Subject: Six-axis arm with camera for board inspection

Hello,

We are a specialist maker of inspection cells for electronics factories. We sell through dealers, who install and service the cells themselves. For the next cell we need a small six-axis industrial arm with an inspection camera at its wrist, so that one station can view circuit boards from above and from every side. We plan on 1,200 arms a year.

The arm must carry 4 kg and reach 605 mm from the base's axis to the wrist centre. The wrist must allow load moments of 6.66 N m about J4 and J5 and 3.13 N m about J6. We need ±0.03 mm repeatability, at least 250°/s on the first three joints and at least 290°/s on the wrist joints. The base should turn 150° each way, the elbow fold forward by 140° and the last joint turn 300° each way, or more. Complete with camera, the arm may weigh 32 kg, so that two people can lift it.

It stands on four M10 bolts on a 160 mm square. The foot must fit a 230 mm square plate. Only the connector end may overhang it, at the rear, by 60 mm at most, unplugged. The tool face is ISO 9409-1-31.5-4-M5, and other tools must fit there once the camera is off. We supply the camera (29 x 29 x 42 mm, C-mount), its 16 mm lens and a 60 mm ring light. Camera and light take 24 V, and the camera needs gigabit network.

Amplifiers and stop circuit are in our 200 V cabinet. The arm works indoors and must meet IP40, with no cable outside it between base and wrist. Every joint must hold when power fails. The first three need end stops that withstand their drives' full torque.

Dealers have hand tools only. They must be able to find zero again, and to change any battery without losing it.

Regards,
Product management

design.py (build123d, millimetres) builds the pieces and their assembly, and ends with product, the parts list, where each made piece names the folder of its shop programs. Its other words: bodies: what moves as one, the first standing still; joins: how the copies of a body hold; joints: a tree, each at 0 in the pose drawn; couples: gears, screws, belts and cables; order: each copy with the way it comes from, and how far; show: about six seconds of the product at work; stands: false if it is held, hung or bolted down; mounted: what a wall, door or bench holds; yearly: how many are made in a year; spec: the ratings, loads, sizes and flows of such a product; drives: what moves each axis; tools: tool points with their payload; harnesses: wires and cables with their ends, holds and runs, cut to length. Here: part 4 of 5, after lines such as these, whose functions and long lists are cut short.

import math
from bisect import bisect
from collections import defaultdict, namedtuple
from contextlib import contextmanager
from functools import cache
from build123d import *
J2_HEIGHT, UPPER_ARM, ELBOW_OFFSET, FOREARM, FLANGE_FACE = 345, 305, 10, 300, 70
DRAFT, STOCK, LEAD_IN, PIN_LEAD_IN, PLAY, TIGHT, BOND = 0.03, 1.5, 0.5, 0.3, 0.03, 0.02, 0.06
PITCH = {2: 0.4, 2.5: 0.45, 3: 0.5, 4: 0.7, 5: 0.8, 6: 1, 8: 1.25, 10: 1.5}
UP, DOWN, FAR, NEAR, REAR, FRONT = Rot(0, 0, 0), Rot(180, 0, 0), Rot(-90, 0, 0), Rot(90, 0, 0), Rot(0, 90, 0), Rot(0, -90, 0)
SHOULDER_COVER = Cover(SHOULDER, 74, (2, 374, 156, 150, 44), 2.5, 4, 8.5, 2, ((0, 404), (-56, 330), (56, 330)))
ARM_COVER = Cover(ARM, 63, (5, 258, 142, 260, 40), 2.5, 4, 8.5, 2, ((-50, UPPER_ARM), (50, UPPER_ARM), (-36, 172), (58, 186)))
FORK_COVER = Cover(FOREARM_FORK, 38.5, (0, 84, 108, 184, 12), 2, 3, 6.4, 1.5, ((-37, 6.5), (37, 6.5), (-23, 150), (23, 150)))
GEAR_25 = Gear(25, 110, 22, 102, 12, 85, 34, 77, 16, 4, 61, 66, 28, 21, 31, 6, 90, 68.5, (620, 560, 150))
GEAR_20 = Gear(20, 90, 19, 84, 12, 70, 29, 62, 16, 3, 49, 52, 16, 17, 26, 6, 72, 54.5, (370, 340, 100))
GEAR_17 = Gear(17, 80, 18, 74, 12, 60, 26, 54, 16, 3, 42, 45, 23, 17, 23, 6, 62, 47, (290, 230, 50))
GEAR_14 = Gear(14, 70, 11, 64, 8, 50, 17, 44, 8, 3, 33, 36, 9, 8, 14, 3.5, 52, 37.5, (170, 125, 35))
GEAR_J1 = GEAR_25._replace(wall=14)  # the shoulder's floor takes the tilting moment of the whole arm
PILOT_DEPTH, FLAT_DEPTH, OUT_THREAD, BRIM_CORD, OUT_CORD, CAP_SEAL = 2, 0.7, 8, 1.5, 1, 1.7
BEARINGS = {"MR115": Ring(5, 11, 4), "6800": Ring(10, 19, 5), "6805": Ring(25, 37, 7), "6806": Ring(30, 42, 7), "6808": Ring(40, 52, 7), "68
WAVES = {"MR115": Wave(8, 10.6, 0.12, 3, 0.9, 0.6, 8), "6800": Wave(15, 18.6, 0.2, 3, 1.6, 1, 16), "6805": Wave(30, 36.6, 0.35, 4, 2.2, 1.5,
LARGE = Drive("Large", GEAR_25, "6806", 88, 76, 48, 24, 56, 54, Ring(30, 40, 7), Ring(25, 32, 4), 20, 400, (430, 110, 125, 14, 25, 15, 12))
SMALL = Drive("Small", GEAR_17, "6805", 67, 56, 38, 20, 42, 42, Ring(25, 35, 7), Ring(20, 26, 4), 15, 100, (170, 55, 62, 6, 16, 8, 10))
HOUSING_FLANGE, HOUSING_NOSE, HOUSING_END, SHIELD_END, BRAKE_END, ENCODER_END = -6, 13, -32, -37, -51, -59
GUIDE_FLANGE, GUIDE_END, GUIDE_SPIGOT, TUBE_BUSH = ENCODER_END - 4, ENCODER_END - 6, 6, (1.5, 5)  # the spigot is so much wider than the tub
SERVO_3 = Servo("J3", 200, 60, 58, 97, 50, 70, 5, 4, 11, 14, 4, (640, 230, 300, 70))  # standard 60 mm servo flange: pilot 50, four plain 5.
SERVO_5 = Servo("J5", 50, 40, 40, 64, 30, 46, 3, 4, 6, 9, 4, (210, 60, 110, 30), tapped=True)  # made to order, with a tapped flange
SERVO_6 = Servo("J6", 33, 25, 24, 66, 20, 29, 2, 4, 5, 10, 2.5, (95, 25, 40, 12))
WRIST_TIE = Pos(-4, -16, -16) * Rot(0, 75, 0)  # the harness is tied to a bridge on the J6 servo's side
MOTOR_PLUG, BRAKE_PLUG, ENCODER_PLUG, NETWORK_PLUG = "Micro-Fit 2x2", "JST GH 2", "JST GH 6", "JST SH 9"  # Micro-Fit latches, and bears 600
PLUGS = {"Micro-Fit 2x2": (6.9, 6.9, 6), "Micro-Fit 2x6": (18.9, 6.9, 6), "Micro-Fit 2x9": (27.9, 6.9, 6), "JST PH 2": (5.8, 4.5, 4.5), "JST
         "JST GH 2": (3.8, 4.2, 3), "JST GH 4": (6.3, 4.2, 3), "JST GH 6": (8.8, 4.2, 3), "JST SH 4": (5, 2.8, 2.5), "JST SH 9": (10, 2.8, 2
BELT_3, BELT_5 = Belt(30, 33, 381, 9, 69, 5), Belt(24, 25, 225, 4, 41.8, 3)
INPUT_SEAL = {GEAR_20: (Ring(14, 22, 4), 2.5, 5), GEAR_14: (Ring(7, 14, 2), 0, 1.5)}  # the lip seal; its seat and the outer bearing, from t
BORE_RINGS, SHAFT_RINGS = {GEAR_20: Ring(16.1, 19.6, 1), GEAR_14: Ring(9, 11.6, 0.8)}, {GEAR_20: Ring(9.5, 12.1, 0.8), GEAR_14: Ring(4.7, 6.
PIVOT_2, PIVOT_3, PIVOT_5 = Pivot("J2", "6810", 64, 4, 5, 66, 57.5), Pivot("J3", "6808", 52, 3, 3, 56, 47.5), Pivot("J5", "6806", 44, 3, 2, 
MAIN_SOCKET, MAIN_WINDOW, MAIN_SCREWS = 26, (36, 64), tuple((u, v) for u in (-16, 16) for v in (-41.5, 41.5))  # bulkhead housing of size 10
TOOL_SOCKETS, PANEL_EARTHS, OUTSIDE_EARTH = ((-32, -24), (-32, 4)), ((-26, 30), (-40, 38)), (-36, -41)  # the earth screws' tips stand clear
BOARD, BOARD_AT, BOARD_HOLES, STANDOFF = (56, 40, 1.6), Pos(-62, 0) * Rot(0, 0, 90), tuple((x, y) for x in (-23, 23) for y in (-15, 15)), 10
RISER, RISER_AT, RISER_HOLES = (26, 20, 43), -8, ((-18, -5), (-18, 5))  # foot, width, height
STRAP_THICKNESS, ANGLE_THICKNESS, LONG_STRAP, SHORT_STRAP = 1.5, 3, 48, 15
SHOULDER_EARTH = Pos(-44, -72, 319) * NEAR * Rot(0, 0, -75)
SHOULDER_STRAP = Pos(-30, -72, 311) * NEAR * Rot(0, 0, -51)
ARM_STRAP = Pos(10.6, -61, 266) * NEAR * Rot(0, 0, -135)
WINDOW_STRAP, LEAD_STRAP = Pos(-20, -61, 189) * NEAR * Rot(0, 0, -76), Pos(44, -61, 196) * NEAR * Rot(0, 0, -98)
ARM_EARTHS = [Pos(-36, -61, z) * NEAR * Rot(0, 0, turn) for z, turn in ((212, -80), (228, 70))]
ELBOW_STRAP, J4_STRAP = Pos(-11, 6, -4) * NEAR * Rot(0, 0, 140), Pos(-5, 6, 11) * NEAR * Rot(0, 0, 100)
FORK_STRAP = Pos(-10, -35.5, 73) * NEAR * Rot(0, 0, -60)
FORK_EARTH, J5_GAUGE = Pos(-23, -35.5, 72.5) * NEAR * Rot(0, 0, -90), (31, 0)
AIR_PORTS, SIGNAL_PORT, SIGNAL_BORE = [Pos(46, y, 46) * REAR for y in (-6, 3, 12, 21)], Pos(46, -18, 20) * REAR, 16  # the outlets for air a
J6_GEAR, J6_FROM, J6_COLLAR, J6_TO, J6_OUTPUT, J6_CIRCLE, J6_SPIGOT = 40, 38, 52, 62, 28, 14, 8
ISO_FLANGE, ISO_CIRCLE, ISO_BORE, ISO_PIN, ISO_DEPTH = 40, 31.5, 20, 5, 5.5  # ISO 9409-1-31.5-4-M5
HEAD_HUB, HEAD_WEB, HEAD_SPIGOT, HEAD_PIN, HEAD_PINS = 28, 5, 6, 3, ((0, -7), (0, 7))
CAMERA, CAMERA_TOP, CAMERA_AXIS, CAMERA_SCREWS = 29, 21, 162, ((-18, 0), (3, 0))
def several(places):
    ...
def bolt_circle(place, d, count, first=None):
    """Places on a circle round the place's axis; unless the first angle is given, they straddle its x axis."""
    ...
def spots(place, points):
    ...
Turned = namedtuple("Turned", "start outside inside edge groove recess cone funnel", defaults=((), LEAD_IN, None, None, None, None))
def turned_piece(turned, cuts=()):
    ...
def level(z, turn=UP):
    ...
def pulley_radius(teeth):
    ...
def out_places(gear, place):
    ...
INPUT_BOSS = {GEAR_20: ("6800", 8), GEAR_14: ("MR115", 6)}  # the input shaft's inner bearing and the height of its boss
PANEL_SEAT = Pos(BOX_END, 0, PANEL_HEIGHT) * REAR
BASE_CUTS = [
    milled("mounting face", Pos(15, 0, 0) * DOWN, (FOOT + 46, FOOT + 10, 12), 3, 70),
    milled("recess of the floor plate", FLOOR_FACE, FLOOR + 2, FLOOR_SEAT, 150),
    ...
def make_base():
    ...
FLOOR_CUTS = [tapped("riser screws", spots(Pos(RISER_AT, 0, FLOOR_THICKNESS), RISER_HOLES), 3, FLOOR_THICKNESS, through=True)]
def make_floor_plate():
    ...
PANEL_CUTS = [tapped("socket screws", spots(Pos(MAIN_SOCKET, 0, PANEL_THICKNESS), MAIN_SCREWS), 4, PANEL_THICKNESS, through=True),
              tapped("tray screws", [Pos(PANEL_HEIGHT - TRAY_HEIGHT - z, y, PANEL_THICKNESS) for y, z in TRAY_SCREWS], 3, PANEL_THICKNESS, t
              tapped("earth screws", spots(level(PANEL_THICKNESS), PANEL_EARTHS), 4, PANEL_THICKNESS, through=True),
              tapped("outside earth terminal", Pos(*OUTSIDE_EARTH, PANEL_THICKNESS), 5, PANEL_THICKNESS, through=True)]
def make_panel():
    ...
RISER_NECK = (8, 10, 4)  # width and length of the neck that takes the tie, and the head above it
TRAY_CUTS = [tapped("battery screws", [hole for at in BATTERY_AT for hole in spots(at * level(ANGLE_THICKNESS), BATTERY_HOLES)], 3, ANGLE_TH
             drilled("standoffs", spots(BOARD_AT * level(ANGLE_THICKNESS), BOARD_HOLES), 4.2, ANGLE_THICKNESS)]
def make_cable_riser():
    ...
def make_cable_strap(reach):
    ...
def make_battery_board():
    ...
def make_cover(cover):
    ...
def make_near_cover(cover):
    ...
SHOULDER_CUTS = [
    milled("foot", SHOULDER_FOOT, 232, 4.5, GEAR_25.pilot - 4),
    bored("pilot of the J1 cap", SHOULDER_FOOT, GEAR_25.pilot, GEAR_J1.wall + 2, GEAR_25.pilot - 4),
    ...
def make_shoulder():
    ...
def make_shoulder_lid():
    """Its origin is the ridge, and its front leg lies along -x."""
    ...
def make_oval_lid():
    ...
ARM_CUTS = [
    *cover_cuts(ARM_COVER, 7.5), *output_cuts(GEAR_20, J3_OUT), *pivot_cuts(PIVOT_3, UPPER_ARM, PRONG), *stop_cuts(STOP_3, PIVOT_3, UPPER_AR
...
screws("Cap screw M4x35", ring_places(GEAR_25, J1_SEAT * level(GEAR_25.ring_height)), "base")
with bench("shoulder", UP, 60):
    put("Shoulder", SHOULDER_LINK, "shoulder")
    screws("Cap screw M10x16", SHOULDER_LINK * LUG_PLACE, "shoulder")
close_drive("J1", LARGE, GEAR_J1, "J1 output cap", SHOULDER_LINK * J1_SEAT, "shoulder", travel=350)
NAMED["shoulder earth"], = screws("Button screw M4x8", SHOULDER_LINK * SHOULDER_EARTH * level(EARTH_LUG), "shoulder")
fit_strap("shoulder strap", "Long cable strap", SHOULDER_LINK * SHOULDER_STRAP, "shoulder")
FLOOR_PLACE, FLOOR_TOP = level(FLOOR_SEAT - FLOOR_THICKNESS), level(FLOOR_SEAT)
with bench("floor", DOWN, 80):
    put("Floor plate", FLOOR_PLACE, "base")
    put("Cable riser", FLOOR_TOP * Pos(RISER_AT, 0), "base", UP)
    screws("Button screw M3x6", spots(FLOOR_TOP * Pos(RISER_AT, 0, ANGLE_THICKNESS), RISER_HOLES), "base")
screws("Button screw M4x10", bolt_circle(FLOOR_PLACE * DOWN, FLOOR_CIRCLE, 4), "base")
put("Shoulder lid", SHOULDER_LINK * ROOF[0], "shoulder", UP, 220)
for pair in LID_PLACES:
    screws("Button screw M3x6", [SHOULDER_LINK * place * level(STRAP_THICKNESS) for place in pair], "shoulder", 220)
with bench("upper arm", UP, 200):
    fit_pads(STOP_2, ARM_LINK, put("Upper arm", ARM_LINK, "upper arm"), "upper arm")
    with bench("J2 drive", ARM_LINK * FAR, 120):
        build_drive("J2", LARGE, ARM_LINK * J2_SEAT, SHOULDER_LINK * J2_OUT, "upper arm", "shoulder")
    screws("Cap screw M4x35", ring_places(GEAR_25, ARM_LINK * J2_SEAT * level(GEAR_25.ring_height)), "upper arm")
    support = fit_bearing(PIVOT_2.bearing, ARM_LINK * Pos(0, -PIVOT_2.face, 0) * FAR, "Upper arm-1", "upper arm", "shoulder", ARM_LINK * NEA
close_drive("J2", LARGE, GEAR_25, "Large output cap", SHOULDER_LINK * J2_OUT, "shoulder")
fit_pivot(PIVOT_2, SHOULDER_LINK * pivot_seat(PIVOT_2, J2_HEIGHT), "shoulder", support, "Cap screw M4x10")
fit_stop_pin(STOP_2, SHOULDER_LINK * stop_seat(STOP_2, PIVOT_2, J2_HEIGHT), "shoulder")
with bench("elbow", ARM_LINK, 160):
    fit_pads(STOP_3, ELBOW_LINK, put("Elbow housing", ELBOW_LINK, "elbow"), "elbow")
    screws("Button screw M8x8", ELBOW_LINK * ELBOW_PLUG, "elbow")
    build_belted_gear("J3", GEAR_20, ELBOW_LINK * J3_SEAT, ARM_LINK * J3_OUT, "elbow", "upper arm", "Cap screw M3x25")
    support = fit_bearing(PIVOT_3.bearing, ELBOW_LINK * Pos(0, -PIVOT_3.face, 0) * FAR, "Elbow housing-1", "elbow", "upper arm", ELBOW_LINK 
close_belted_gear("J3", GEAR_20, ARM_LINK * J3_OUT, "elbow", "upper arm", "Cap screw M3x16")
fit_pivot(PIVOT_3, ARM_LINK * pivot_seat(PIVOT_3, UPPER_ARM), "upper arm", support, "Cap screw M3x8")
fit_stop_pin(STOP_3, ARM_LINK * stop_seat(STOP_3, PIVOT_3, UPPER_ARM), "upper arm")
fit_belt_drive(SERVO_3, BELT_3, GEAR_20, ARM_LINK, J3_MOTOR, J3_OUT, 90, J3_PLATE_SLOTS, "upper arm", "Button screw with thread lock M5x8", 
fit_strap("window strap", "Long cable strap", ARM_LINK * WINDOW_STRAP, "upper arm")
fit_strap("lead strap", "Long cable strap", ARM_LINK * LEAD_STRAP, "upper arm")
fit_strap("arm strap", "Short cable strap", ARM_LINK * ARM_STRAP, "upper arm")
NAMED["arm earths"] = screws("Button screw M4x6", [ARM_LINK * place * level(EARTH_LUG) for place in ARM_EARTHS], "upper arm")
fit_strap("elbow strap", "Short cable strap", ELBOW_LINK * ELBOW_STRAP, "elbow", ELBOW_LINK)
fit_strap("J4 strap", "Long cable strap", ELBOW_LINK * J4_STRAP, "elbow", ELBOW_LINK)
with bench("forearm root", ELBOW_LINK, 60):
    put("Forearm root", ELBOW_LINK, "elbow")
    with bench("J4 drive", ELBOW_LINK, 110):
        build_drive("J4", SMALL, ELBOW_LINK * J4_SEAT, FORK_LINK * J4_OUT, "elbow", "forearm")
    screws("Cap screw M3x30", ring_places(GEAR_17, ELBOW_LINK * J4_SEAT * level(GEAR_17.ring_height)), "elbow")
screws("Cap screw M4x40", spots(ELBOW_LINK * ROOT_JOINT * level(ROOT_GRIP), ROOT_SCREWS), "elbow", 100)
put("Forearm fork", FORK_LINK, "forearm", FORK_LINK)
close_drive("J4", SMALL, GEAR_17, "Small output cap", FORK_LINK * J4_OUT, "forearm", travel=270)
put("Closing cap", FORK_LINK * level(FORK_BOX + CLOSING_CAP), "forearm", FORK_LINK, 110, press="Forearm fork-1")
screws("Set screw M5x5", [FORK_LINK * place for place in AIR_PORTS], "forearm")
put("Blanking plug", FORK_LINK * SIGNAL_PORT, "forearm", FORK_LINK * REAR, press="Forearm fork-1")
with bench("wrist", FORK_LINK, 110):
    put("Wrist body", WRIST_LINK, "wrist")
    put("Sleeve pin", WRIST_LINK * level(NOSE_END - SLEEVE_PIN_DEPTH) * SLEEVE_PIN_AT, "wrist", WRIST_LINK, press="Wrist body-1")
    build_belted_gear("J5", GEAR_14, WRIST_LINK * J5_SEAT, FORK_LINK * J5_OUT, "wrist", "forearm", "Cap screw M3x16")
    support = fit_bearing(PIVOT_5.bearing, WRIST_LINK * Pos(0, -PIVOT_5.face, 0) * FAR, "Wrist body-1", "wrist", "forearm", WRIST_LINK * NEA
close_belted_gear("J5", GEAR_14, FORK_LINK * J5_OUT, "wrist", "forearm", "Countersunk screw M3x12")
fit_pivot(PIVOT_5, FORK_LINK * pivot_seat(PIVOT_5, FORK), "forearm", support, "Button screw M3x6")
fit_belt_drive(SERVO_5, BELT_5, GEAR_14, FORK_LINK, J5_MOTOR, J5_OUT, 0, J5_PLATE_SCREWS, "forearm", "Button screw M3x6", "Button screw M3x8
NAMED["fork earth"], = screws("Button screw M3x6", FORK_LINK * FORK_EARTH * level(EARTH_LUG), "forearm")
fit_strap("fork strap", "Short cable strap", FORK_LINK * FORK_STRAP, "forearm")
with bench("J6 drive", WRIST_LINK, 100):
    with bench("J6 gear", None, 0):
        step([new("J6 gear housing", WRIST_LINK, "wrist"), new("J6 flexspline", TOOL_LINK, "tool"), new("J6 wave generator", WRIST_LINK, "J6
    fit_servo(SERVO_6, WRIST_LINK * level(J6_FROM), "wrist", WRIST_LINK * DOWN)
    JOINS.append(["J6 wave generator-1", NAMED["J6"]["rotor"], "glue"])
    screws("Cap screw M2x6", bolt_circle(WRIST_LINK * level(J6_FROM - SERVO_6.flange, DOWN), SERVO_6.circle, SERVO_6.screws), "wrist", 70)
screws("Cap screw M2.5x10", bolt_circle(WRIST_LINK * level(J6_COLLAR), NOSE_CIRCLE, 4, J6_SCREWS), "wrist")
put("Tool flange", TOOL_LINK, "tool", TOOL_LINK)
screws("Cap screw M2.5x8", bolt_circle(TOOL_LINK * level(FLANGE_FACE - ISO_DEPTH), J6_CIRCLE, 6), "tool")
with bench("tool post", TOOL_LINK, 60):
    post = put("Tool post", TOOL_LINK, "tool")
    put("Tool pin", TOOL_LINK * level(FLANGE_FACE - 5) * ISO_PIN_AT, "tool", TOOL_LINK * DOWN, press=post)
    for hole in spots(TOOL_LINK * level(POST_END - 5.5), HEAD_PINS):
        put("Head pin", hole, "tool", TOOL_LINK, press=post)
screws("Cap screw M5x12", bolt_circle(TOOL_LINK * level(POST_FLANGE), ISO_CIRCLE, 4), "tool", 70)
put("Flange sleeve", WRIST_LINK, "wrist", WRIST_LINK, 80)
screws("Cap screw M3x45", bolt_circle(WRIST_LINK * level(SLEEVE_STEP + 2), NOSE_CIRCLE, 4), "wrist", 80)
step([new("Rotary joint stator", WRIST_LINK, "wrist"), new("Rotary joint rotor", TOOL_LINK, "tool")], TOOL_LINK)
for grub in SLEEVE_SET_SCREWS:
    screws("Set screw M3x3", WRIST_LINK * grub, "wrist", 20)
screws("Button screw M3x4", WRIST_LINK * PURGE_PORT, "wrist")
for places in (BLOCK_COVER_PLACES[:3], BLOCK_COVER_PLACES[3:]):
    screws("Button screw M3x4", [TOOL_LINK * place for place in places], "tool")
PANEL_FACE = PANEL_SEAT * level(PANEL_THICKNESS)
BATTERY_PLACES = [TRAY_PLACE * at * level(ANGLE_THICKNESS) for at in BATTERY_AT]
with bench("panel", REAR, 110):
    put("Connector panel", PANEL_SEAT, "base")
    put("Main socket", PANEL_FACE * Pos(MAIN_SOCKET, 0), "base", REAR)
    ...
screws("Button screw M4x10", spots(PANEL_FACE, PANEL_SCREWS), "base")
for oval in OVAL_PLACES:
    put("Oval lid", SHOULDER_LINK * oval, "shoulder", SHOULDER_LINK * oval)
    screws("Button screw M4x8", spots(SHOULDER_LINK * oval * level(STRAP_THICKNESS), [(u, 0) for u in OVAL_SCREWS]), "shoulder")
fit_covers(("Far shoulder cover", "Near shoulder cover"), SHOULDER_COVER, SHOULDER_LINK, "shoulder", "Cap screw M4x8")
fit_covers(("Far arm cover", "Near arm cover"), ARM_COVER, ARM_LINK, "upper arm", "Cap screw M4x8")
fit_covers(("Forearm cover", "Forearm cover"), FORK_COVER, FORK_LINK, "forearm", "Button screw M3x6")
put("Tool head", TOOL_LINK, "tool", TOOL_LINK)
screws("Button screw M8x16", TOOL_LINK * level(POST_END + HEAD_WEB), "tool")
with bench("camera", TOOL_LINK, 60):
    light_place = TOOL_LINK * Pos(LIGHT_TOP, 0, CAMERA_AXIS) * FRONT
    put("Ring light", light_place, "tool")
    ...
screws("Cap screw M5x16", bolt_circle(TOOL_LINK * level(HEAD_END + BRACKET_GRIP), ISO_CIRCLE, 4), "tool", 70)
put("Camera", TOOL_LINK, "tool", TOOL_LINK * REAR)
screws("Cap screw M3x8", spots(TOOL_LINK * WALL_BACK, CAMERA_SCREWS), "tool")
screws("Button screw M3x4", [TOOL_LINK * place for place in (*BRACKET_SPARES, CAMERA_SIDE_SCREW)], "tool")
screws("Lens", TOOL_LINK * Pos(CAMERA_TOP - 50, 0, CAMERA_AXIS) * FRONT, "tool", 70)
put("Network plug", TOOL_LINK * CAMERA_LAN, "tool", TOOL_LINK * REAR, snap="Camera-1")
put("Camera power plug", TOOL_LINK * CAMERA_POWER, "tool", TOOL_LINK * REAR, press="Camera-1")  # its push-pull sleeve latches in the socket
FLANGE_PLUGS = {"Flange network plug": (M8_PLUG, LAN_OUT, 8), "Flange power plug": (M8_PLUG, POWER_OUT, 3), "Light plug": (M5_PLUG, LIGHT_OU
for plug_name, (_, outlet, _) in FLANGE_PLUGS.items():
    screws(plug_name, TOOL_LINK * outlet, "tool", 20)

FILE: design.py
# ================================================================ wiring
# Amplifiers, brake outputs and the stop circuit are in the controller's cabinet; its stop button cuts the amplifiers and the 24 V, so that all brakes close.
#   200 V three-phase, an amplifier for each motor: main socket -> J1, J2 2.6 A (peak 8), J3 1.5 A (4.5), J4 1 A (3), J5, J6 0.6 A (1.8).
#   24 V, an output for each brake, in plugs apart from the phases: main socket -> J1, J2, J3 0.3 A, J4 0.25 A, J5, J6 0.2 A.
#   5 V 0.45 A and the screened serial pair: main socket -> battery board (1 A fuse) -> the six encoders, one after the other; the last ends the line with 120 ohms.
#   3.6 V 0.3 mA from either of the two cells goes with them.
#   Earth: main socket -> panel -> AWG18 to earth screws on shoulder, upper arm and fork, through no plug, with a branch to each motor; 0.05 ohm to the wrist.
#   24 V 0.13 A each for camera and ring light, and gigabit network in four screened pairs: M12 sockets -> rotary joint -> the three cables at the tool.
# The base harness, the J2 lead and the forearm harness part at plug pairs under the near arm cover; every plug passes the tubes and the duct with its contacts in.
MOTOR_WIRES = {"J1": (20, 2.6, 0.3), "J2": (20, 2.6, 0.3), "J3": (22, 1.5, 0.3), "J4": (24, 1, 0.25), "J5": (26, 0.6, 0.2), "J6": (26, 0.6, 0.2)}  # AWG, phase and brake amps
BUILT_IN, SERVOS, FOREARM_AXES = {"J1": LARGE, "J2": LARGE, "J4": SMALL}, {"J3": SERVO_3, "J5": SERVO_5, "J6": SERVO_6}, ("J4", "J5", "J6")
IN_ARM, IN_ELBOW, IN_FORK = ({"after": copy} for copy in (NAMED["arm earths"][0], NAMED["J4 strap"], NAMED["fork strap"]))
PLUGGED_OUTSIDE = {"after": NAMED["J6"]["stator"]}  # the harness is drawn out through the wrist's nose, and goes back in with the motor
PHASES = (("U", "red"), ("V", "white"), ("W", "black"))
ENCODER_SUPPLY = {1: ("+5V", "AWG26 red", 0.07), 2: ("GND", "AWG26 black", 0.07), 6: ("VB", "AWG28 brown", 0.00005)}  # by pin; the serial pair is on 3 and 4, its screen on 5
SERIAL, NETWORK, EARTH_PIN = (("SD-", 3, "violet"), ("SD+", 4, "blue"), ("SCREEN", 5, "grey")), {"DA": "orange", "DB": "green", "DD": "brown", "DC": "blue"}, 7
TOOL_POWER = [(net, f"AWG28 {colour}", 0.13) for net, colour in (("CAMERA 24V", "brown"), ("CAMERA 0V", "blue"), ("LIGHT 24V", "white"), ("LIGHT 0V", "black"))]
# Plug pairs in the upper arm: the harness that goes on, the plug, and the mating face, with z toward that harness.
PLUG_PAIRS = {"J2 phases": ("J2 lead", MOTOR_PLUG, Pos(14.5, -46, 172) * REAR), "J2 signals": ("J2 lead", "DF11 2x4", Pos(16, -48, 185) * REAR),
              "forearm phases": ("Forearm", "Micro-Fit 2x5", Pos(-12, -73, 200)), "forearm 24 V": ("Forearm", "DF11 2x5", Pos(5, -73, 200)),
              "forearm bus": ("Forearm", "PicoBlade 6", Pos(33, -73, 200)), "forearm network": ("Forearm", "PicoBlade 9", Pos(20, -73, 200))}


def end(copy, mouth, by, **more):
    return {"on": copy, "by": by, "at": point(mouth), "out": way(mouth), "row": way(mouth * REAR), **more}


def paired_ends(harness):
    """One harness's halves of the plug pairs."""
    return {name: {"by": plug, "body": "upper arm", "mates": f"{onward if harness == 'Base' else 'Base'}.{name}", "at": point(ARM_LINK * face),
                   "out": way(ARM_LINK * face * (DOWN if harness == "Base" else UP)), "row": way(ARM_LINK * face * REAR), **(IN_ELBOW if onward == "Forearm" else IN_ARM)}
            for name, (onward, plug, face) in PLUG_PAIRS.items() if harness in ("Base", onward)}


def motor_ends(joint, **more):
    parts, drive = NAMED[joint], BUILT_IN.get(joint)
    mouths = (phase_socket(drive), brake_socket(drive), encoder_socket(drive)) if drive else servo_sockets(SERVOS[joint])
    return {f"{joint} {name}": end(parts[part], parts["seat"] * mouth, plug, **more)
            for (name, part, plug), mouth in zip((("motor", "stator", MOTOR_PLUG), ("brake", "brake", BRAKE_PLUG), ("encoder", "encoder", ENCODER_PLUG)), mouths)}


def lug(screw, seat, m, **more):
    """A ring lug under an earth screw; its wire leaves along the seat's x axis."""
    return end(screw, seat * REAR, f"ring M{m}", **more) | {"row": way(seat)}


def breakout(place):
    return {"at": point(place), "along": way(place)}


def splice(body, place):
    """The encoder bus and the earth wire branch here, in welded splices under heat-shrink."""
    return {"by": "splice", "body": body, "pitch": 1.2, **breakout(place)}


def tie(copy, place):
    return {"tie": copy, **breakout(place)}


def strap_tie(name, link, strap, reach, off):
    """The bundle runs along the link, so far off the strap's seat."""
    return tie(NAMED[f"{name} strap"], link * Pos((strap * Pos(reach, 0, off)).position))


def led(link, *points):
    return [point(link * Pos(*p)) for p in points]


def braided(*run):
    """Where it crosses a joint, the bundle lies loose and greased in a braid."""
    return {"via": list(run), "cover": "braid"}


def phases(*joints):
    return [(f"{joint} {phase}", f"AWG{MOTOR_WIRES[joint][0]} {colour}", MOTOR_WIRES[joint][1]) for joint in joints for phase, colour in PHASES]


def brakes(*joints):
    return [(f"{joint} BRAKE{pole}", "AWG26 yellow", MOTOR_WIRES[joint][2]) for joint in joints for pole in "+-"]


def wires(nets, start, to, first=1, first_there=1):
    """The nets, on pins one after the other."""
    return [[net, f"{start}.{first + k}", f"{to}.{first_there + k}", f"{wire} flex PTFE", amps] for k, (net, wire, amps) in enumerate(nets)]


def earth(start, *ends, gauge=18):
    return [["PE", start, to, f"AWG{gauge} green-yellow flex PTFE"] for to in ends]


def pair(start, to, cores):
    return {"kind": "2x0.05 screened twisted pair robot cable", "d": 1.5, "from": start, "to": to, "cores": [[net, str(pin), str(pin), colour, 0.02] for net, pin, colour in cores]}


def bus(start, to, encoders=1):
    return [pair(start, to, SERIAL), *(line for pin, (net, wire, each) in ENCODER_SUPPLY.items() for line in wires([(net, wire, round(each * encoders, 5))], start, to, pin, pin))]


def network(start, to):
    """A solder sleeve behind each plug joins the four screens; the last pair's goes on to pin 9."""
    return [pair(start, to, [(f"{net}+", 2 * k + 1, "white"), (f"{net}-", 2 * k + 2, colour)] + [("NETWORK SCREEN", 9, "grey")] * (k == len(NETWORK) - 1))
            for k, (net, colour) in enumerate(NETWORK.items())]


def trunk(joint):
    return f"{joint} splice.{EARTH_PIN}"


def drive_lines(joint, k, phase_plug, brake_plug, branch):
    """All that goes to one drive: it is number k in the two plugs, and takes bus and earth from the branch's splice."""
    return [*wires(phases(joint), phase_plug, f"{joint} motor", 3 * k + 1), *wires(brakes(joint), brake_plug, f"{joint} brake", 2 * k + 1),
            *bus(f"{branch} splice", f"{joint} encoder"), *earth(trunk(branch), f"{joint} motor.4", gauge=20)]


def harness(name, after, ends, holds, lines, runs):
    return {"name": name, "after": after, "ends": ends, "holds": holds, "runs": runs,
            "wires": [line for line in lines if isinstance(line, list)], "cables": [line for line in lines if isinstance(line, dict)]}


MAIN_PLACE = PANEL_FACE * Pos(MAIN_SOCKET, 0)
MAIN_ENDS = {name: end("Main socket-1", MAIN_PLACE * mouth, plug) for name, (mouth, plug) in MAIN_HEADERS.items()}
PANEL_LUGS = [lug(screw, PANEL_SEAT * Pos(*at) * Rot(0, 180, turn), 4) for screw, at, turn in zip(NAMED["panel earths"], PANEL_EARTHS, (0, 180))]
BASE_HARNESS = harness(
    "Base", NAMED["shoulder strap"],
    ends={"phases": MAIN_ENDS["phases"], "brakes": MAIN_ENDS["brakes"], "board": {"board": "Battery board-1", "ref": "J2"}, "earth": PANEL_LUGS[0],
          "network": end("Network socket-1", PANEL_FACE * Pos(*TOOL_SOCKETS[0]) * TOOL_HEADER, NETWORK_PLUG),
          "tool power": end("Tool power socket-1", PANEL_FACE * Pos(*TOOL_SOCKETS[1]) * TOOL_HEADER, "JST GH 4"),
          "shoulder earth": lug(NAMED["shoulder earth"], SHOULDER_LINK * SHOULDER_EARTH, 4), "arm earth": lug(NAMED["arm earths"][0], ARM_LINK * ARM_EARTHS[0], 4, **IN_ARM),
          "J1 splice": splice("base", Pos(-14, 18, 66) * Rot(-55, -10, 0)), "J3 splice": splice("upper arm", ARM_LINK * Pos(14, -60, 160) * REAR),
          **motor_ends("J1"), **motor_ends("J3", **IN_ARM), **paired_ends("Base")},
    holds={"side": breakout(Pos(76, 45, 84) * DOWN), "panel": breakout(Pos(68, 6, 42) * Rot(0, -125, 0)),
           "riser": tie("Cable riser-1", FLOOR_TOP * level(RISER[2] - RISER_NECK[2] - RISER_NECK[1] / 2)),
           "shoulder": strap_tie("shoulder", SHOULDER_LINK, SHOULDER_STRAP, LONG_STRAP, 7.8), "window": strap_tie("window", ARM_LINK, WINDOW_STRAP, LONG_STRAP, -5.2) | IN_ARM},
    lines=[*drive_lines("J1", 0, "phases", "brakes", "J1"), *drive_lines("J3", 2, "phases", "brakes", "J3"),
           *wires(phases("J2"), "phases", "J2 phases", 4), *wires(brakes("J2"), "brakes", "J2 signals", 3, 7),
           *wires(phases(*FOREARM_AXES), "phases", "forearm phases", 10), *wires(brakes(*FOREARM_AXES), "brakes", "forearm 24 V", 7),
           *wires(TOOL_POWER, "tool power", "forearm 24 V", 1, 7), *network("network", "forearm network"),
           *bus("board", "J1 splice", 6), *bus("J1 splice", "J3 splice", 5), *bus("J3 splice", "J2 signals"), *bus("J3 splice", "forearm bus", 3),
           *earth(trunk("J1"), "earth.1", "shoulder earth.1", trunk("J3")), *earth(trunk("J3"), "arm earth.1"), *earth(trunk("J3"), "J2 phases.4", gauge=20)],
    runs=[["phases", 70, "panel"], ["brakes", 65, "panel"], ["side", 70, [82, 30, 58], "panel"], ["board", 65, [68, 24, 106], "side"],
          ["network", 110, [98, -14, 110], [80, 30, 110], "side"], ["tool power", 85, [100, 10, 110], [82, 36, 106], "side"], ["earth", 84, [119, 38, 119], [92, 42, 114], "side"],
          ["panel", 140, [46, 24, 20], [18, 30, 13], [2, 8, 17], "riser"],
          ["riser", 65, "J1 motor"], ["riser", 72, "J1 brake"], ["riser", 38, "J1 splice", 33, "J1 encoder"],
          braided("riser", 298, *led(SHOULDER_LINK, (0, 0, 85), (0, 0, 198), (0, -22, 222), (0, -62, 227), (0, -78, 250)), "shoulder"),
          ["shoulder", 62, *led(SHOULDER_LINK, (-10, -83, 291), (-32, -79, 293)), "shoulder earth"],
          braided("shoulder", 245, *led(SHOULDER_LINK, (0, -82, 305), (0, -78, 333), (0, -60, 345)), *led(ARM_LINK, (0, -41, 16), (0, -34, 50), (-4, -36, 90), (-8, -50, 122)), "window"),
          ["window", 150, *led(ARM_LINK, (-8, -48, 157), (-11, -38, 148), (-6, -28, 122), (6, -14, 104), (21, 5, 110)), "J3 motor"],
          ["window", 125, *led(ARM_LINK, (-6, -49, 155), (-7, -41, 147), (-2, -34, 126), (10, -23, 114), (21, -12, 118)), "J3 brake"],
          ["window", 36, "J3 splice", 90, *led(ARM_LINK, (27, -55, 152), (25, -49, 130), (23, -39, 117)), "J3 encoder"],
          ["J3 splice", 58, "forearm bus"], ["J3 splice", 84, *led(ARM_LINK, (-10, -72, 168), (-29, -67, 186)), "arm earth"], ["window", 48, "J2 phases"], ["window", 56, "J2 signals"],
          *(["window", length, *led(ARM_LINK, (x, -55, 162), (x + 3, -70, 178)), f"forearm {name}"] for name, x, length in (("phases", -5, 66), ("24 V", -1, 64), ("network", 4, 74)))])
J2_LEAD = harness(
    "J2 lead", NAMED["J2"]["encoder"],  # it is plugged on the bench, and goes into the hub with its drive
    ends={**motor_ends("J2"), **paired_ends("J2 lead")},
    holds={"hub": breakout(ARM_LINK * Pos(28, -28, 62)), "window": strap_tie("lead", ARM_LINK, LEAD_STRAP, LONG_STRAP, -2.4) | IN_ARM},
    lines=[*wires(phases("J2"), "J2 phases", "J2 motor"), *earth("J2 phases.4", "J2 motor.4", gauge=20), *wires(brakes("J2"), "J2 signals", "J2 brake", 7), *bus("J2 signals", "J2 encoder")],
    runs=[["J2 motor", 58, *led(ARM_LINK, (29, -38, 24), (28, -32, 44)), "hub"], ["J2 encoder", 76, *led(ARM_LINK, (27, -44, 8), (26, -39, 24), (27, -30, 44)), "hub"],
          ["J2 brake", 90, *led(ARM_LINK, (-26, -30, 24), (-16, -22, 42), (14, -22, 46)), "hub"], ["hub", 94, *led(ARM_LINK, (36, -38, 100)), "window"],
          ["window", 42, "J2 phases"], ["window", 50, "J2 signals"]])
FOREARM_HARNESS = harness(
    "Forearm", IN_ELBOW["after"],
    ends={**paired_ends("Forearm"), "arm earth": lug(NAMED["arm earths"][1], ARM_LINK * ARM_EARTHS[1], 4), "fork earth": lug(NAMED["fork earth"], FORK_LINK * FORK_EARTH, 3, **IN_FORK),
          "J4 splice": splice("elbow", ELBOW_LINK * Pos(0, 22, 72) * Rot(-90, 60, 0)), "J5 splice": splice("forearm", FORK_LINK * Pos(18, -40, 50) * DOWN),
          **motor_ends("J4"), **motor_ends("J5", **IN_FORK), **motor_ends("J6", **PLUGGED_OUTSIDE),
          **{name: end("Rotary joint stator-1", WRIST_LINK * mouth, plug) for name, (plug, mouth) in zip(("network", "tool power"), ROTARY_SOCKETS.items())}},

    holds={"arm": strap_tie("arm", ARM_LINK, ARM_STRAP, SHORT_STRAP, 5.4), "J4": strap_tie("J4", ELBOW_LINK, J4_STRAP, LONG_STRAP, 5.8),
           "elbow": strap_tie("elbow", ELBOW_LINK, ELBOW_STRAP, SHORT_STRAP, 5.8),  # beyond it the bundle makes a full loop, and then runs along J4
           "fork": strap_tie("fork", FORK_LINK, FORK_STRAP, SHORT_STRAP, 5) | IN_FORK, "wrist": tie(NAMED["J6"]["stator"], WRIST_LINK * level(J6_FROM) * WRIST_TIE) | PLUGGED_OUTSIDE,
           "duct": breakout(WRIST_LINK * DUCT_AT * level(FLANGE_FACE))},
    lines=[*(line for k, (joint, branch) in enumerate(zip(FOREARM_AXES, ("J4", "J5", "J5"))) for line in drive_lines(joint, k, "forearm phases", "forearm 24 V", branch)),
           *wires(TOOL_POWER, "forearm 24 V", "tool power", 7), *network("forearm network", "network"), *bus("forearm bus", "J4 splice", 3), *bus("J4 splice", "J5 splice", 2),
           *earth(trunk("J4"), "arm earth.1", trunk("J5")), *earth(trunk("J5"), "fork earth.1")],
    runs=[["forearm phases", 54, "arm"], ["forearm 24 V", 56, "arm"], ["forearm bus", 68, "arm"], ["forearm network", 60, "arm"], ["arm earth", 42, "arm"],
          braided("arm", 186, *led(ARM_LINK, (0, -73, 280), (0, -67, 299), (0, -50, 305)), *led(ELBOW_LINK, (2, -26, -8), (0, -17, -29), (-13, -7, -38), (-25, 0, -24)), "elbow"),
          ["elbow", 56, *led(ELBOW_LINK, (-19, 0, 30)), "J4"],
          ["J4", 110, *led(ELBOW_LINK, (-10, -14, 74), (8, -32, 62), (30, -26, 62), (33, -14, 82)), "J4 motor"],
          ["J4", 100, *led(ELBOW_LINK, (-20, -4, 76), (-28, -20, 62), (-16, -28, 60), (-10, -16, 80)), "J4 brake"],
          ["J4", 40, "J4 splice", 85, *led(ELBOW_LINK, (26, 28, 60), (38, 10, 66)), "J4 encoder"],
          braided("elbow", 465, *led(ELBOW_LINK, (-18, -6, 26), (2, -14, 38), (28, -14, 30), (42, -10, 4), (38, -6, -20), (22, -2, -28), (10, 0, -10)),
                  *led(FORK_LINK, (0, 0, -92), (0, 0, 8), (0, -12, 22), (0, -31, 22), (0, -41, 42)), "fork"),
          ["fork", 125, *led(FORK_LINK, (10, -41, 80), (23, -41, 70), (28, -32, 60), (37, -10, 52)), "J5 motor"],
          ["fork", 108, *led(FORK_LINK, (9, -41, 78), (22, -41, 66), (27, -32, 55), (32, -18, 50)), "J5 brake"],
          ["fork", 60, *led(FORK_LINK, (7, -41, 78), (17, -41, 68)), "J5 splice", 60, *led(FORK_LINK, (22, -36, 32), (34, -27, 38)), "J5 encoder"],
          ["fork", 40, *led(FORK_LINK, (-8, -39, 48), (-20, -38, 49)), "fork earth"],
          braided("fork", 186, *led(FORK_LINK, (-4, -41, 98), (-5, -39, 120)), *led(WRIST_LINK, (1, -28, 6), (7, -18, -3), (1, -15, -17), (-14, -14, -21), (-27, -12, -10), (-27, -13, 6), (-17, -15, 17)), "wrist"),
          ["wrist", 68, *led(WRIST_LINK, (10, -16, 26), (23, -14, 19), (30, -6, 6)), "J6 motor"],
          ["wrist", 72, *led(WRIST_LINK, (8, -17, 27), (19, -15, 10), (23, -6, -7)), "J6 brake"],
          ["wrist", 82, *led(WRIST_LINK, (9, -20, 27), (19, -19, 6), (24, -8, -17)), "J6 encoder"],
          ["wrist", 54, *led(WRIST_LINK, (3, -18, 28)), *led(WRIST_LINK * DUCT_AT, (2, 0, 39), (0, 0, 54)), "duct"],
          *(["duct", 90, *led(WRIST_LINK, (side, -23.5, 83), (12 * side, -20, 91), (23 * side, 0, 91), (15 * side, 19, 91)), name] for name, side in (("network", 1), ("tool power", -1)))])


def earth_lead(name, after, start, far, run, gauge):
    return harness(f"{name} earth lead", after, {"start": start, "lug": far}, {}, earth("start.1", "lug.1", gauge=gauge), [["start", *run, "lug"]])


def stator_earth(joint, drive):
    """The stator's own earth lead, to a screw in the end shield."""
    parts, seat = NAMED[joint], NAMED[joint]["seat"]
    outlet = phase_socket(drive) * Pos(PLUGS[MOTOR_PLUG][0] / 2 + 0.8, 0, -2) * REAR
    return earth_lead(joint, parts["earth"], end(parts["stator"], seat * outlet, "lead"), lug(parts["earth"], seat * earth_point(drive), 3),
                      (60 if drive is LARGE else 42, *led(seat * Rot(0, 0, 112), (drive.brake / 2 + 5, 0, SHIELD_END - 9))), 20)


def board_lead(name, ref, far, lines, run):
    return harness(name, "Battery pack-2", {"board": {"board": "Battery board-1", "ref": ref, "keyed": far.get("keyed", "")}, "far": far}, {}, lines, [["board", *run, "far"]])


def battery_lead(k, colour, run):
    return board_lead(f"Battery lead {k}", f"J{k + 2}", end(f"Battery pack-{k}", BATTERY_PLACES[k - 1] * BATTERY_SOCKET, "JST PH 2", keyed=f"{colour} housing"),
                      wires((("GND", "AWG26 black", 0.01), (f"BAT{k}", "AWG26 red", 0.01)), "board", "far"), run)


def tool_cable(name, kind, d, piece, far, length, *points):
    plug, outlet, pins = FLANGE_PLUGS[piece]
    return {"name": name, "ends": {"joint": end("Rotary joint rotor-1", TOOL_LINK * outlet * level(plug.length), f"M{plug.thread} {pins}", drawn=f"{piece}-1"), "far": far},
            "runs": [["joint", length, *led(TOOL_LINK, *points), "far"]], "cables": [{"kind": kind, "d": d, "from": "joint", "to": "far", "amps": 0.13}]}


HARNESSES = [
    BASE_HARNESS, J2_LEAD, FOREARM_HARNESS, *(stator_earth(joint, drive) for joint, drive in BUILT_IN.items()),
    earth_lead("Socket", NAMED["panel earths"][1], end("Main socket-1", MAIN_PLACE * MAIN_EARTH, "ferrule"), PANEL_LUGS[1], (68, [110, 28, 62], [106, 40, 68], [112, 42, 84], [121, 40, 96]), 16),
    board_lead("Encoder feed", "J1", MAIN_ENDS["bus"], [pair("board", "far", (("SD+", 2, "blue"), ("SD-", 3, "violet"), ("SCREEN", 1, "grey"))),
                                                        *wires((("GND", "AWG26 black", 0.45), ("5V_IN", "AWG26 red", 0.45)), "board", "far", 4, 4)],
               (135, [102, -30, 52], [82, -43, 76], [72, -32, 104])),
    battery_lead(1, "blue", (36, [88, -14, 106])), battery_lead(2, "red", (52, [97, 14, 105])),
    tool_cable("Camera network", "slim screened Cat6 cable", 3.8, "Flange network plug", end("Camera-1", TOOL_LINK * CAMERA_LAN * level(LAN_PLUG), "RJ45", drawn="Network plug-1"), 64, (67, 7, 135), (64, 7, 151), (51, 6, 157)),
    tool_cable("Camera power", "sensor cable", 3.5, "Flange power plug", end("Camera-1", TOOL_LINK * CAMERA_POWER * level(POWER_PLUG), "push-pull", drawn="Camera power plug-1"), 75, (71, -7, 136), (70, -7, 156), (58, -7, 165)),
    tool_cable("Light lead", "sensor cable", 2.5, "Light plug", end("Ring light-1", TOOL_LINK * LIGHT_IN, "lead"), 38, (-62, -5, 114))]


# ================================================================ list of pieces
WHITE, DARK = "#eef1ee paint", "#26262a paint"
CAST, BAR, SHAFT_STEEL, SHEET, COVER_PLASTIC = "aluminium A356", "aluminium 6061-T6", "alloy steel 42CrMo4", "steel DC01", "PC-ABS"
MADE = {
    (CAST, WHITE): ("Base", "Shoulder", "Upper arm", "Elbow housing", "Forearm root", "Forearm fork"),
    (CAST, DARK): ("Wrist body",),
    (COVER_PLASTIC, WHITE): ("Far shoulder cover", "Near shoulder cover", "Far arm cover", "Near arm cover", "Forearm cover"),
    (BAR, "aluminium"): ("Large motor housing", "Small motor housing", "Large end shield", "Small end shield", "Large tube guide", "Small tube guide", "Tool post"),
    ("stainless steel 304", "stainless steel"): ("Large cable tube", "Small cable tube"),
    ("TPU", "black rubber"): ("J1 buffer", "J2 stop pad", "J3 stop pad"),  # 95 Shore A
    (BAR, "#1c1c20 anodised"): ("Flange sleeve", "Tool head", "Camera bracket"),
    (SHAFT_STEEL, "steel"): ("Large rotor shaft", "J2 rotor shaft", "Small rotor shaft", "J3 input shaft", "J5 input shaft"),
    ("steel C45", "blackened steel"): ("J1 output cap", "Large output cap", "Small output cap", "J3 output cap", "J5 output cap", "J2 hollow pivot", "J3 hollow pivot", "J5 hollow pivot",
                                       "J2 stop pin", "J3 stop pin", "Tool flange"),
    ("structural steel S355", "blackened steel"): ("J1 stop block",),
    ("acetal (POM)", "white plastic"): ("J2 cable bush", "J3 cable bush", "J5 cable bush"),
    (SHEET, "zinc steel"): ("Floor plate", "J3 motor plate", "J5 motor plate", "Cable riser", "Battery tray", "Long cable strap", "Short cable strap"),
    (SHEET, WHITE): ("Connector panel", "Shoulder lid"),
    (SHEET, "#4a4f4e paint"): ("Oval lid",),
    ("FR4", "green plastic"): ("Battery board",)}
PIECES = {name: {"folder": name.lower().replace(" ", "_"), "material": material, "finish": finish} for (material, finish), names in MADE.items() for name in names}


def threads(places, m, depth, male=False, pitch=None):
    return [{"male": male, "d": m, "pitch": pitch or PITCH[m], "from": point(place), "to": point(place * level(-depth))} for place in several(places)]


def bought(name, unit, material, finish, grams, threads=()):
    PIECES[name] = {"bought": unit, "material": material, "finish": finish, "grams": grams, **({"threads": threads} if threads else {})}


for piece_name, piece_cuts in {"Base": BASE_CUTS, "Shoulder": SHOULDER_CUTS, "Upper arm": ARM_CUTS, "Elbow housing": ELBOW_CUTS, "Forearm root": ROOT_CUTS, "Forearm fork": FORK_CUTS,
                               "Wrist body": WRIST_CUTS, "Floor plate": FLOOR_CUTS, "Connector panel": PANEL_CUTS, "Battery tray": TRAY_CUTS, "J3 motor plate": J3_PLATE_CUTS,
                               "Tool flange": tool_flange()[1], "Flange sleeve": flange_sleeve()[1], "Tool post": tool_post()[1], "Tool head": tool_head()[1], "Camera bracket": BRACKET_CUTS,
                               **{f"{d.name} motor housing": motor_housing(d)[1] for d in (LARGE, SMALL)}, **{f"{d.name} end shield": end_shield(d)[1] for d in (LARGE, SMALL)}}.items():
    PIECES[piece_name]["threads"] = [thread for cut in piece_cuts if cut.kind == "tap" for thread in threads(cut.places, cut.size, cut.depth)]

GEARING = {"J1": (GEAR_25, 80), "J2": (GEAR_25, 120), "J3": (GEAR_20, 100), "J4": (GEAR_17, 80), "J5": (GEAR_14, 100)}
for axis, (unit_gear, ratio) in GEARING.items():
    unit = f"strain wave reducer, {'flat ' * (unit_gear is GEAR_14)}hat type, size {unit_gear.size}, {ratio}:1, with crossed roller bearing"
    bought(f"{axis} flexspline", unit, "steel", "steel", unit_gear.grams[0])
    bought(f"{axis} circular spline", unit, "steel", "blackened steel", unit_gear.grams[1], threads(out_places(unit_gear, level(unit_gear.length)), unit_gear.screw, OUT_THREAD))
    bought(f"{axis} wave generator", unit, "steel", "chrome", unit_gear.grams[2])
unit = "strain wave reducer, cup type, size 11, 50:1, with crossed roller bearing"
bought("J6 gear housing", unit, "steel", "blackened steel", 105, threads(bolt_circle(level(J6_FROM, DOWN), SERVO_6.circle, SERVO_6.screws), SERVO_6.screw, 4.6))
bought("J6 flexspline", unit, "steel", "steel", 50, threads(bolt_circle(level(J6_TO), J6_CIRCLE, 6), 2.5, 6.5))
bought("J6 wave generator", unit, "steel", "chrome", 16)
for d in (LARGE, SMALL):
    unit = f"frameless AC servo motor {d.stator} x {d.stator_length}, 200 V {d.watts} W"
    bought(f"{d.name} stator", unit, "steel", "copper", d.grams[0])
    bought(f"{d.name} magnet ring", unit, "steel", "dark grey paint", d.grams[1])
    unit = f"spring-applied brake {d.brake} x {SHIELD_END - BRAKE_END}, 24 V, holds {d.watts / 300:.1f} N m"
    bought(f"{d.name} brake", unit, "steel", "zinc steel", d.grams[2], threads(flipped(encoder_screws(d, BRAKE_END)), 3, 5.5))
    bought(f"{d.name} brake disc", unit, "steel", "brown paint", d.grams[3])
    bought(f"{d.name} brake hub", unit, "steel", "steel", d.grams[6])
    bought(f"{d.name} snap ring", f"snap ring (circlip without lugs) for a shaft of {d.gear.wave_bore} mm", "spring steel", "blackened steel", 1.4)
    PIECES[f"{d.name} snap ring"]["flexible"] = True
    unit = f"hollow multi-turn absolute encoder {d.encoder}, 17 bit, serial bus, 5 V"
    bought(f"{d.name} encoder", unit, "PBT-GF30", "black plastic", d.grams[4])
    bought(f"{d.name} encoder ring", unit, "steel", "chrome", d.grams[5], threads(RING_SCREW * level(d.encoder / 2 - 6), 2, (d.encoder - d.outer_seal.bore) / 2 - 6))
    bought(f"{d.name} tube bush", f"polymer plain bush {d.tube}x{d.tube + 2 * TUBE_BUSH[0]:g}x{TUBE_BUSH[1]}", "acetal (POM)", "grey plastic", round(0.036 * d.tube, 1))
for axis, unit_gear in (("J3", GEAR_20), ("J5", GEAR_14)):
    for kind, seat_d in zip(("shaft", "bore"), BEARINGS[INPUT_BOSS[unit_gear][0]]):
        bought(f"{axis} {kind} ring", f"snap ring (circlip without lugs) for a {kind} of {seat_d} mm", "spring steel", "blackened steel", round(0.002 * seat_d ** 2, 2))
        PIECES[f"{axis} {kind} ring"]["flexible"] = True
for seal_name, lip in {"J3 lip seal": INPUT_SEAL[GEAR_20][0], "J5 lip seal": INPUT_SEAL[GEAR_14][0],
                       **{f"{d.name} inner lip seal": d.inner_seal for d in (LARGE, SMALL)}, **{f"{d.name} outer lip seal": d.outer_seal for d in (LARGE, SMALL)}}.items():
    bought(seal_name, f"radial shaft seal {lip.bore}x{lip.outside}x{lip.width} NBR", "rubber NBR", "black rubber", round(0.0013 * (lip.outside ** 2 - lip.bore ** 2) * lip.width, 1))
for unit_gear in (GEAR_25, GEAR_20, GEAR_17, GEAR_14):
    for ring_size in (f"{unit_gear.brim_seal}x{BRIM_CORD}", f"{unit_gear.out_seal}x{OUT_CORD}", f"{unit_gear.pilot - 2 * OUT_CORD}x{OUT_CORD}"):
        PIECES[f"O-ring {ring_size}"] = {"bought": f"ORING {ring_size}", "material": "rubber NBR"}
for number, (bore_d, outside_d, ring_width) in BEARINGS.items():
    play = "C3" if number.isdigit() else "MC5"  # wide radial play, as both rings of a locating or support bearing are pressed
    unit = f"ball bearing {number}ZZ {play} {bore_d}x{outside_d}x{ring_width}"
    if w := WAVES.get(number):
        bought(f"Wave washer {number}", f"wave washer {w.bore}x{w.outside}x{w.strip}, {w.waves} waves, {w.free} high free, {w.newtons} N at {w.room}", "spring steel", "blackened steel",
               round(0.0062 * (w.outside ** 2 - w.bore ** 2) * w.strip, 2))
        PIECES[f"Wave washer {number}"]["flexible"] = True
    for ring_name, share in (("inner", 0.35), ("outer", 0.65)):
        bought(f"Bearing {number} {ring_name} ring", unit, "steel", "chrome", round(share * 0.0043 * (outside_d ** 2 - bore_d ** 2) * ring_width, 1))
for s in (SERVO_3, SERVO_5, SERVO_6):
    unit = f"AC servo motor 200 V {s.watts} W, {s.frame} mm frame, with brake and absolute encoder" + f", short build of {s.length} mm made to order" * (s is not SERVO_3)
    bought(f"{s.joint} servo stator", unit, "steel", "dark grey paint", s.grams[0], threads(bolt_circle(UP, s.circle, s.screws), s.screw, s.flange + 1) if s.tapped else ())
    bought(f"{s.joint} servo rotor", unit, "steel", "steel", s.grams[1])
    bought(f"{s.joint} servo brake", unit, "steel", "zinc steel", s.grams[2])
    bought(f"{s.joint} servo encoder", unit, "PBT-GF30", "black plastic", s.grams[3])
for axis, toothed, bores in (("J3", BELT_3, (SERVO_3.shaft, BEARINGS["6800"].bore)), ("J5", BELT_5, (SERVO_5.shaft, BEARINGS["MR115"].bore))):
    bought(f"{axis} belt", f"toothed belt HTD {toothed.length}-3M-{toothed.width}", "rubber", "black rubber", round(0.0025 * toothed.length * toothed.width))
    for wheel, count, bore_d in zip(("motor", "gear"), toothed[:2], bores):
        bought(f"{axis} {wheel} pulley", f"toothed pulley HTD 3M, {count} teeth, bore {bore_d}", "aluminium", "aluminium", round(0.0085 * pulley_radius(count) ** 2 * toothed.width),
               threads(Pos(pulley_radius(count), 0, 0) * REAR, toothed.set_screw, pulley_radius(count) - bore_d / 2))
unit = "flat-cable rotary joint, 14 ways (8 gigabit cores, their screen, 4 power, 1 spare), 400 degrees each way, bore 20, with two M8 sockets and one M5"
bought("Rotary joint stator", unit, "aluminium", "black paint", 40)
bought("Rotary joint rotor", unit, "PBT-GF30", "black plastic", 60,
       [thread for plug, outlet, _ in FLANGE_PLUGS.values() for thread in threads(outlet, plug.thread, plug.depth + 0.5, pitch=plug.pitch)] + threads(BLOCK_COVER_PLACES, 3, 4.2))
for plug_name, (p, _, pin_count) in FLANGE_PLUGS.items():
    bought(plug_name, f"M{p.thread} cable plug, short body, {pin_count} pins" + ", screened" * (pin_count == 8), "brass", "black plastic", p.thread - 2, threads(UP, p.thread, p.depth, True, p.pitch))
bought("Camera", "network camera 29 x 29 x 42, C-mount, 24 V 3 W", "aluminium", "#39405a paint", 90,
       threads(CAMERA_HOLES, 3, 5.5) + threads(Pos(CAMERA_TOP - 50, 0, CAMERA_AXIS) * FRONT, 25.4, 5, pitch=0.794))
bought("Lens", "C-mount lens 16 mm", "aluminium", "black paint", 55, threads(UP, 25.4, 4, True, 0.794))
bought("Ring light", "LED ring light 60 mm, 24 V 3 W", "aluminium", "black paint", 80, threads(flipped(spots(UP, light_holes())), 3, 7) + threads(LIGHT_RIM_SCREW, 3, 4.5))
bought("Light post", "hexagon spacer 8 x 3.2 x 30", "aluminium", "aluminium", 4)
bought("Network plug", "RJ45 plug with short boot", "PC", "black plastic", 4)
bought("Camera power plug", "push-pull plug, 6 pins", "brass", "chrome", 8)
bought("Main socket", "heavy-duty bulkhead socket, size 10B, 42 contacts and earth, 250 V 10 A", "aluminium", "grey paint", 190)
bought("Network socket", "M12 panel socket, X-coded, 8 pins", "brass", "chrome", 24, threads(UP, 16, 10, True, 1.5))
bought("Tool power socket", "M12 panel socket, A-coded, 4 pins", "brass", "chrome", 24, threads(UP, 16, 10, True, 1.5))
bought("Socket nut", "lock nut M16x1.5", "brass", "chrome", 3, threads(level(3), 16, 3, pitch=1.5))
bought("Battery pack", "encoder battery, one 3.6 V lithium AA cell in a holder", "ABS", "blue plastic", 25)
bought("Blanking plug", f"blanking plug for a hole of {SIGNAL_BORE} mm", "rubber NBR", "black rubber", 2)
bought("Closing cap", "closing cap 62 x 4, NBR on steel", "rubber NBR", "grey rubber", 14)
PIECES["Standoff"], PIECES["Tool pin"] = {"bought": f"STANDOFF M3x{STANDOFF}"}, {"bought": f"ISO2338 {ISO_PIN}x10"}
PIECES["Head pin"], PIECES["Sleeve pin"] = {"bought": f"ISO2338 {HEAD_PIN}x10"}, {"bought": f"ISO2338 {SLEEVE_PIN}x16"}
# Black cap screws are of class 12.9, stainless screws A2-70; all but the earth and cover screws go in with medium thread locker
SCREW_KINDS = {"Cap": ("ISO4762", "blackened steel"), "Bracket": ("ISO4762", "stainless steel"), "Button": ("ISO7380", "stainless steel"),
               "Countersunk": ("ISO10642", "blackened steel"), "Set": ("ISO4026", "blackened steel")}

for screw_name in [name for name in PLACES if " screw " in name]:
    norm, look = SCREW_KINDS[screw_name.split()[0]]
    PIECES[screw_name] = {"bought": f"{norm} {screw_name.split()[-1]}", "finish": look}


def copies(name, shape=None):
    """Every copy of a piece, in its place; a screw's shape follows from its name."""
    if shape is None:
        standard, size = PIECES[name]["bought"].split()
        shape = make_screw(standard, *map(float, size[1:].split("x")))
    return [place * shape for place in PLACES[name]]


if __name__ == "__main__":
    assembly = Compound(children=[
        *copies("Base", make_base()),  # Base
        *copies("Floor plate", make_floor_plate()),  # Floor plate
        *copies("Connector panel", make_panel()),  # Connector panel
        *copies("Cable riser", make_cable_riser()),  # Cable riser
        *copies("Battery board", make_battery_board()),  # Battery board
        *copies("Shoulder", make_shoulder()),  # Shoulder
        *copies("Shoulder lid", make_shoulder_lid()),  # Shoulder lid
        *copies("Oval lid", make_oval_lid()),  # Oval lid
        *copies("Upper arm", make_upper_arm()),  # Upper arm
        *copies("Elbow housing", make_elbow_housing()),  # Elbow housing
        *copies("Forearm root", make_forearm_root()),  # Forearm root
        *copies("Forearm fork", make_forearm_fork()),  # Forearm fork
        *copies("Wrist body", make_wrist_body()),  # Wrist body
        *copies("Far shoulder cover", make_cover(SHOULDER_COVER)),  # Far shoulder cover
        *copies("Near shoulder cover", make_near_cover(SHOULDER_COVER)),  # Near shoulder cover
        *copies("Far arm cover", make_cover(ARM_COVER)),  # Far arm cover
        *copies("Near arm cover", make_near_cover(ARM_COVER)),  # Near arm cover
        *copies("Forearm cover", make_cover(FORK_COVER)),  # Forearm cover
        *copies("Long cable strap", make_cable_strap(LONG_STRAP)),  # Long cable strap
        *copies("Short cable strap", make_cable_strap(SHORT_STRAP)),  # Short cable strap
        *copies("Large motor housing", make_turned(motor_housing(LARGE))),  # Large motor housing
        *copies("Large end shield", make_turned(end_shield(LARGE))),  # Large end shield
        *copies("Large rotor shaft", make_turned(rotor_shaft(LARGE))),  # Large rotor shaft
        *copies("J2 rotor shaft", make_turned(solid_rotor_shaft(LARGE))),  # J2 rotor shaft
        *copies("J1 output cap", make_turned(output_cap(GEAR_J1))),  # J1 output cap
        *copies("Large output cap", make_turned(output_cap(LARGE.gear))),  # Large output cap
        *copies("Large cable tube", make_cable_tube(LARGE)),  # Large cable tube
        *copies("Large tube guide", make_turned(tube_guide(LARGE))),  # Large tube guide
        *copies("Large tube bush", make_tube_bush(LARGE)),  # Large tube bush
        *copies("Large stator", make_stator(LARGE)),  # Large stator
        *copies("Large magnet ring", make_magnet_ring(LARGE)),  # Large magnet ring
        *copies("Large brake", make_brake(LARGE)),  # Large brake
        *copies("Large brake disc", make_brake_disc(LARGE)),  # Large brake disc
        *copies("Large brake hub", make_brake_hub(LARGE)),  # Large brake hub
        *copies("Large snap ring", make_snap_ring(LARGE)),  # Large snap ring
        *copies("Large encoder", make_encoder(LARGE)),  # Large encoder
        *copies("Large encoder ring", make_encoder_ring(LARGE)),  # Large encoder ring
        *copies("Large inner lip seal", make_lip_seal(LARGE.inner_seal)),  # Large inner lip seal
        *copies("Large outer lip seal", make_lip_seal(LARGE.outer_seal)),  # Large outer lip seal
        *copies("Small motor housing", make_turned(motor_housing(SMALL))),  # Small motor housing
        *copies("Small end shield", make_turned(end_shield(SMALL))),  # Small end shield
        *copies("Small rotor shaft", make_turned(rotor_shaft(SMALL))),  # Small rotor shaft
        *copies("Small output cap", make_turned(output_cap(SMALL.gear))),  # Small output cap
        *copies("Small cable tube", make_cable_tube(SMALL)),  # Small cable tube
        *copies("Small tube guide", make_turned(tube_guide(SMALL))),  # Small tube guide
        *copies("Small tube bush", make_tube_bush(SMALL)),  # Small tube bush
        *copies("Small stator", make_stator(SMALL)),  # Small stator
        *copies("Small magnet ring", make_magnet_ring(SMALL)),  # Small magnet ring
        *copies("Small brake", make_brake(SMALL)),  # Small brake
        *copies("Small brake disc", make_brake_disc(SMALL)),  # Small brake disc
        *copies("Small brake hub", make_brake_hub(SMALL)),  # Small brake hub
        *copies("Small snap ring", make_snap_ring(SMALL)),  # Small snap ring
        *copies("Small encoder", make_encoder(SMALL)),  # Small encoder
        *copies("Small encoder ring", make_encoder_ring(SMALL)),  # Small encoder ring
        *copies("Small inner lip seal", make_lip_seal(SMALL.inner_seal)),  # Small inner lip seal
        *copies("Small outer lip seal", make_lip_seal(SMALL.outer_seal)),  # Small outer lip seal
        *copies("J1 flexspline", make_gear_ring(GEAR_25)),  # J1 flexspline
        *copies("J1 circular spline", make_gear_output(GEAR_25)),  # J1 circular spline
        *copies("J1 wave generator", make_wave_generator(GEAR_25)),  # J1 wave generator
        *copies("J2 flexspline", make_gear_ring(GEAR_25)),  # J2 flexspline
        *copies("J2 circular spline", make_gear_output(GEAR_25)),  # J2 circular spline
        *copies("J2 wave generator", make_wave_generator(GEAR_25)),  # J2 wave generator
        *copies("J3 flexspline", make_gear_ring(GEAR_20)),  # J3 flexspline
        *copies("J3 circular spline", make_gear_output(GEAR_20)),  # J3 circular spline
        *copies("J3 wave generator", make_wave_generator(GEAR_20)),  # J3 wave generator
        *copies("J4 flexspline", make_gear_ring(GEAR_17)),  # J4 flexspline
        *copies("J4 circular spline", make_gear_output(GEAR_17)),  # J4 circular spline
        *copies("J4 wave generator", make_wave_generator(GEAR_17)),  # J4 wave generator
        *copies("J5 flexspline", make_gear_ring(GEAR_14)),  # J5 flexspline
        *copies("J5 circular spline", make_gear_output(GEAR_14)),  # J5 circular spline
        *copies("J5 wave generator", make_wave_generator(GEAR_14)),  # J5 wave generator
        *copies("J3 output cap", make_turned(output_cap(GEAR_20))),  # J3 output cap
        *copies("J3 input shaft", make_turned(input_shaft(GEAR_20))),  # J3 input shaft
        *copies("J3 bore ring", make_input_ring(BORE_RINGS[GEAR_20])),  # J3 bore ring
        *copies("J3 shaft ring", make_input_ring(SHAFT_RINGS[GEAR_20])),  # J3 shaft ring
        *copies("J3 motor plate", make_motor_plate(SERVO_3)),  # J3 motor plate
        *copies("J3 motor pulley", make_pulley(BELT_3.motor_teeth, BELT_3, SERVO_3.shaft + TIGHT, flanged=True)),  # J3 motor pulley
        *copies("J3 gear pulley", make_pulley(BELT_3.gear_teeth, BELT_3, BEARINGS["6800"].bore + PLAY)),  # J3 gear pulley
        *copies("J3 belt", make_belt(BELT_3)),  # J3 belt
        *copies("J5 output cap", make_turned(output_cap(GEAR_14))),  # J5 output cap
        *copies("J5 input shaft", make_turned(input_shaft(GEAR_14))),  # J5 input shaft
        *copies("J5 bore ring", make_input_ring(BORE_RINGS[GEAR_14])),  # J5 bore ring
        *copies("J5 shaft ring", make_input_ring(SHAFT_RINGS[GEAR_14])),  # J5 shaft ring
        *copies("J5 motor plate", make_motor_plate(SERVO_5)),  # J5 motor plate
        *copies("J5 motor pulley", make_pulley(BELT_5.motor_teeth, BELT_5, SERVO_5.shaft + TIGHT, flanged=True)),  # J5 motor pulley
        *copies("J5 gear pulley", make_pulley(BELT_5.gear_teeth, BELT_5, BEARINGS["MR115"].bore + PLAY)),  # J5 gear pulley
        *copies("J5 belt", make_belt(BELT_5)),  # J5 belt
        *copies("J3 lip seal", make_lip_seal(INPUT_SEAL[GEAR_20][0])),  # J3 lip seal
        *copies("J5 lip seal", make_lip_seal(INPUT_SEAL[GEAR_14][0])),  # J5 lip seal
        *copies("J2 hollow pivot", make_turned(hollow_pivot(PIVOT_2))),  # J2 hollow pivot
        *copies("J2 cable bush", make_turned(cable_bush(PIVOT_2))),  # J2 cable bush
        *copies("J3 hollow pivot", make_turned(hollow_pivot(PIVOT_3))),  # J3 hollow pivot
        *copies("J3 cable bush", make_turned(cable_bush(PIVOT_3))),  # J3 cable bush
        *copies("J5 hollow pivot", make_turned(hollow_pivot(PIVOT_5))),  # J5 hollow pivot
        *copies("J5 cable bush", make_turned(cable_bush(PIVOT_5))),  # J5 cable bush
        *copies("J3 servo stator", make_servo_stator(SERVO_3)),  # J3 servo stator
        *copies("J3 servo rotor", make_servo_rotor(SERVO_3)),  # J3 servo rotor
        *copies("J3 servo brake", make_servo_brake(SERVO_3)),  # J3 servo brake
        *copies("J3 servo encoder", make_servo_encoder(SERVO_3)),  # J3 servo encoder
        *copies("J5 servo stator", make_servo_stator(SERVO_5)),  # J5 servo stator
        *copies("J5 servo rotor", make_servo_rotor(SERVO_5)),  # J5 servo rotor
        *copies("J5 servo brake", make_servo_brake(SERVO_5)),  # J5 servo brake
        *copies("J5 servo encoder", make_servo_encoder(SERVO_5)),  # J5 servo encoder
        *copies("J6 servo stator", make_servo_stator(SERVO_6)),  # J6 servo stator
        *copies("J6 servo rotor", make_servo_rotor(SERVO_6)),  # J6 servo rotor
        *copies("J6 servo brake", make_servo_brake(SERVO_6)),  # J6 servo brake
        *copies("J6 servo encoder", make_servo_encoder(SERVO_6)),  # J6 servo encoder
        *copies("J6 gear housing", make_j6_gear_housing()),  # J6 gear housing
        *copies("J6 flexspline", make_j6_gear_output()),  # J6 flexspline
        *copies("J6 wave generator", make_ring(SERVO_6.shaft + PLAY, J6_CUP - 0.2, *J6_WAVE, flat=True)),  # J6 wave generator
        *copies("Tool flange", make_turned(tool_flange())),  # Tool flange
        *copies("Tool pin", turned_piece(Turned(0, ((ISO_PIN, 10),)))),  # Tool pin
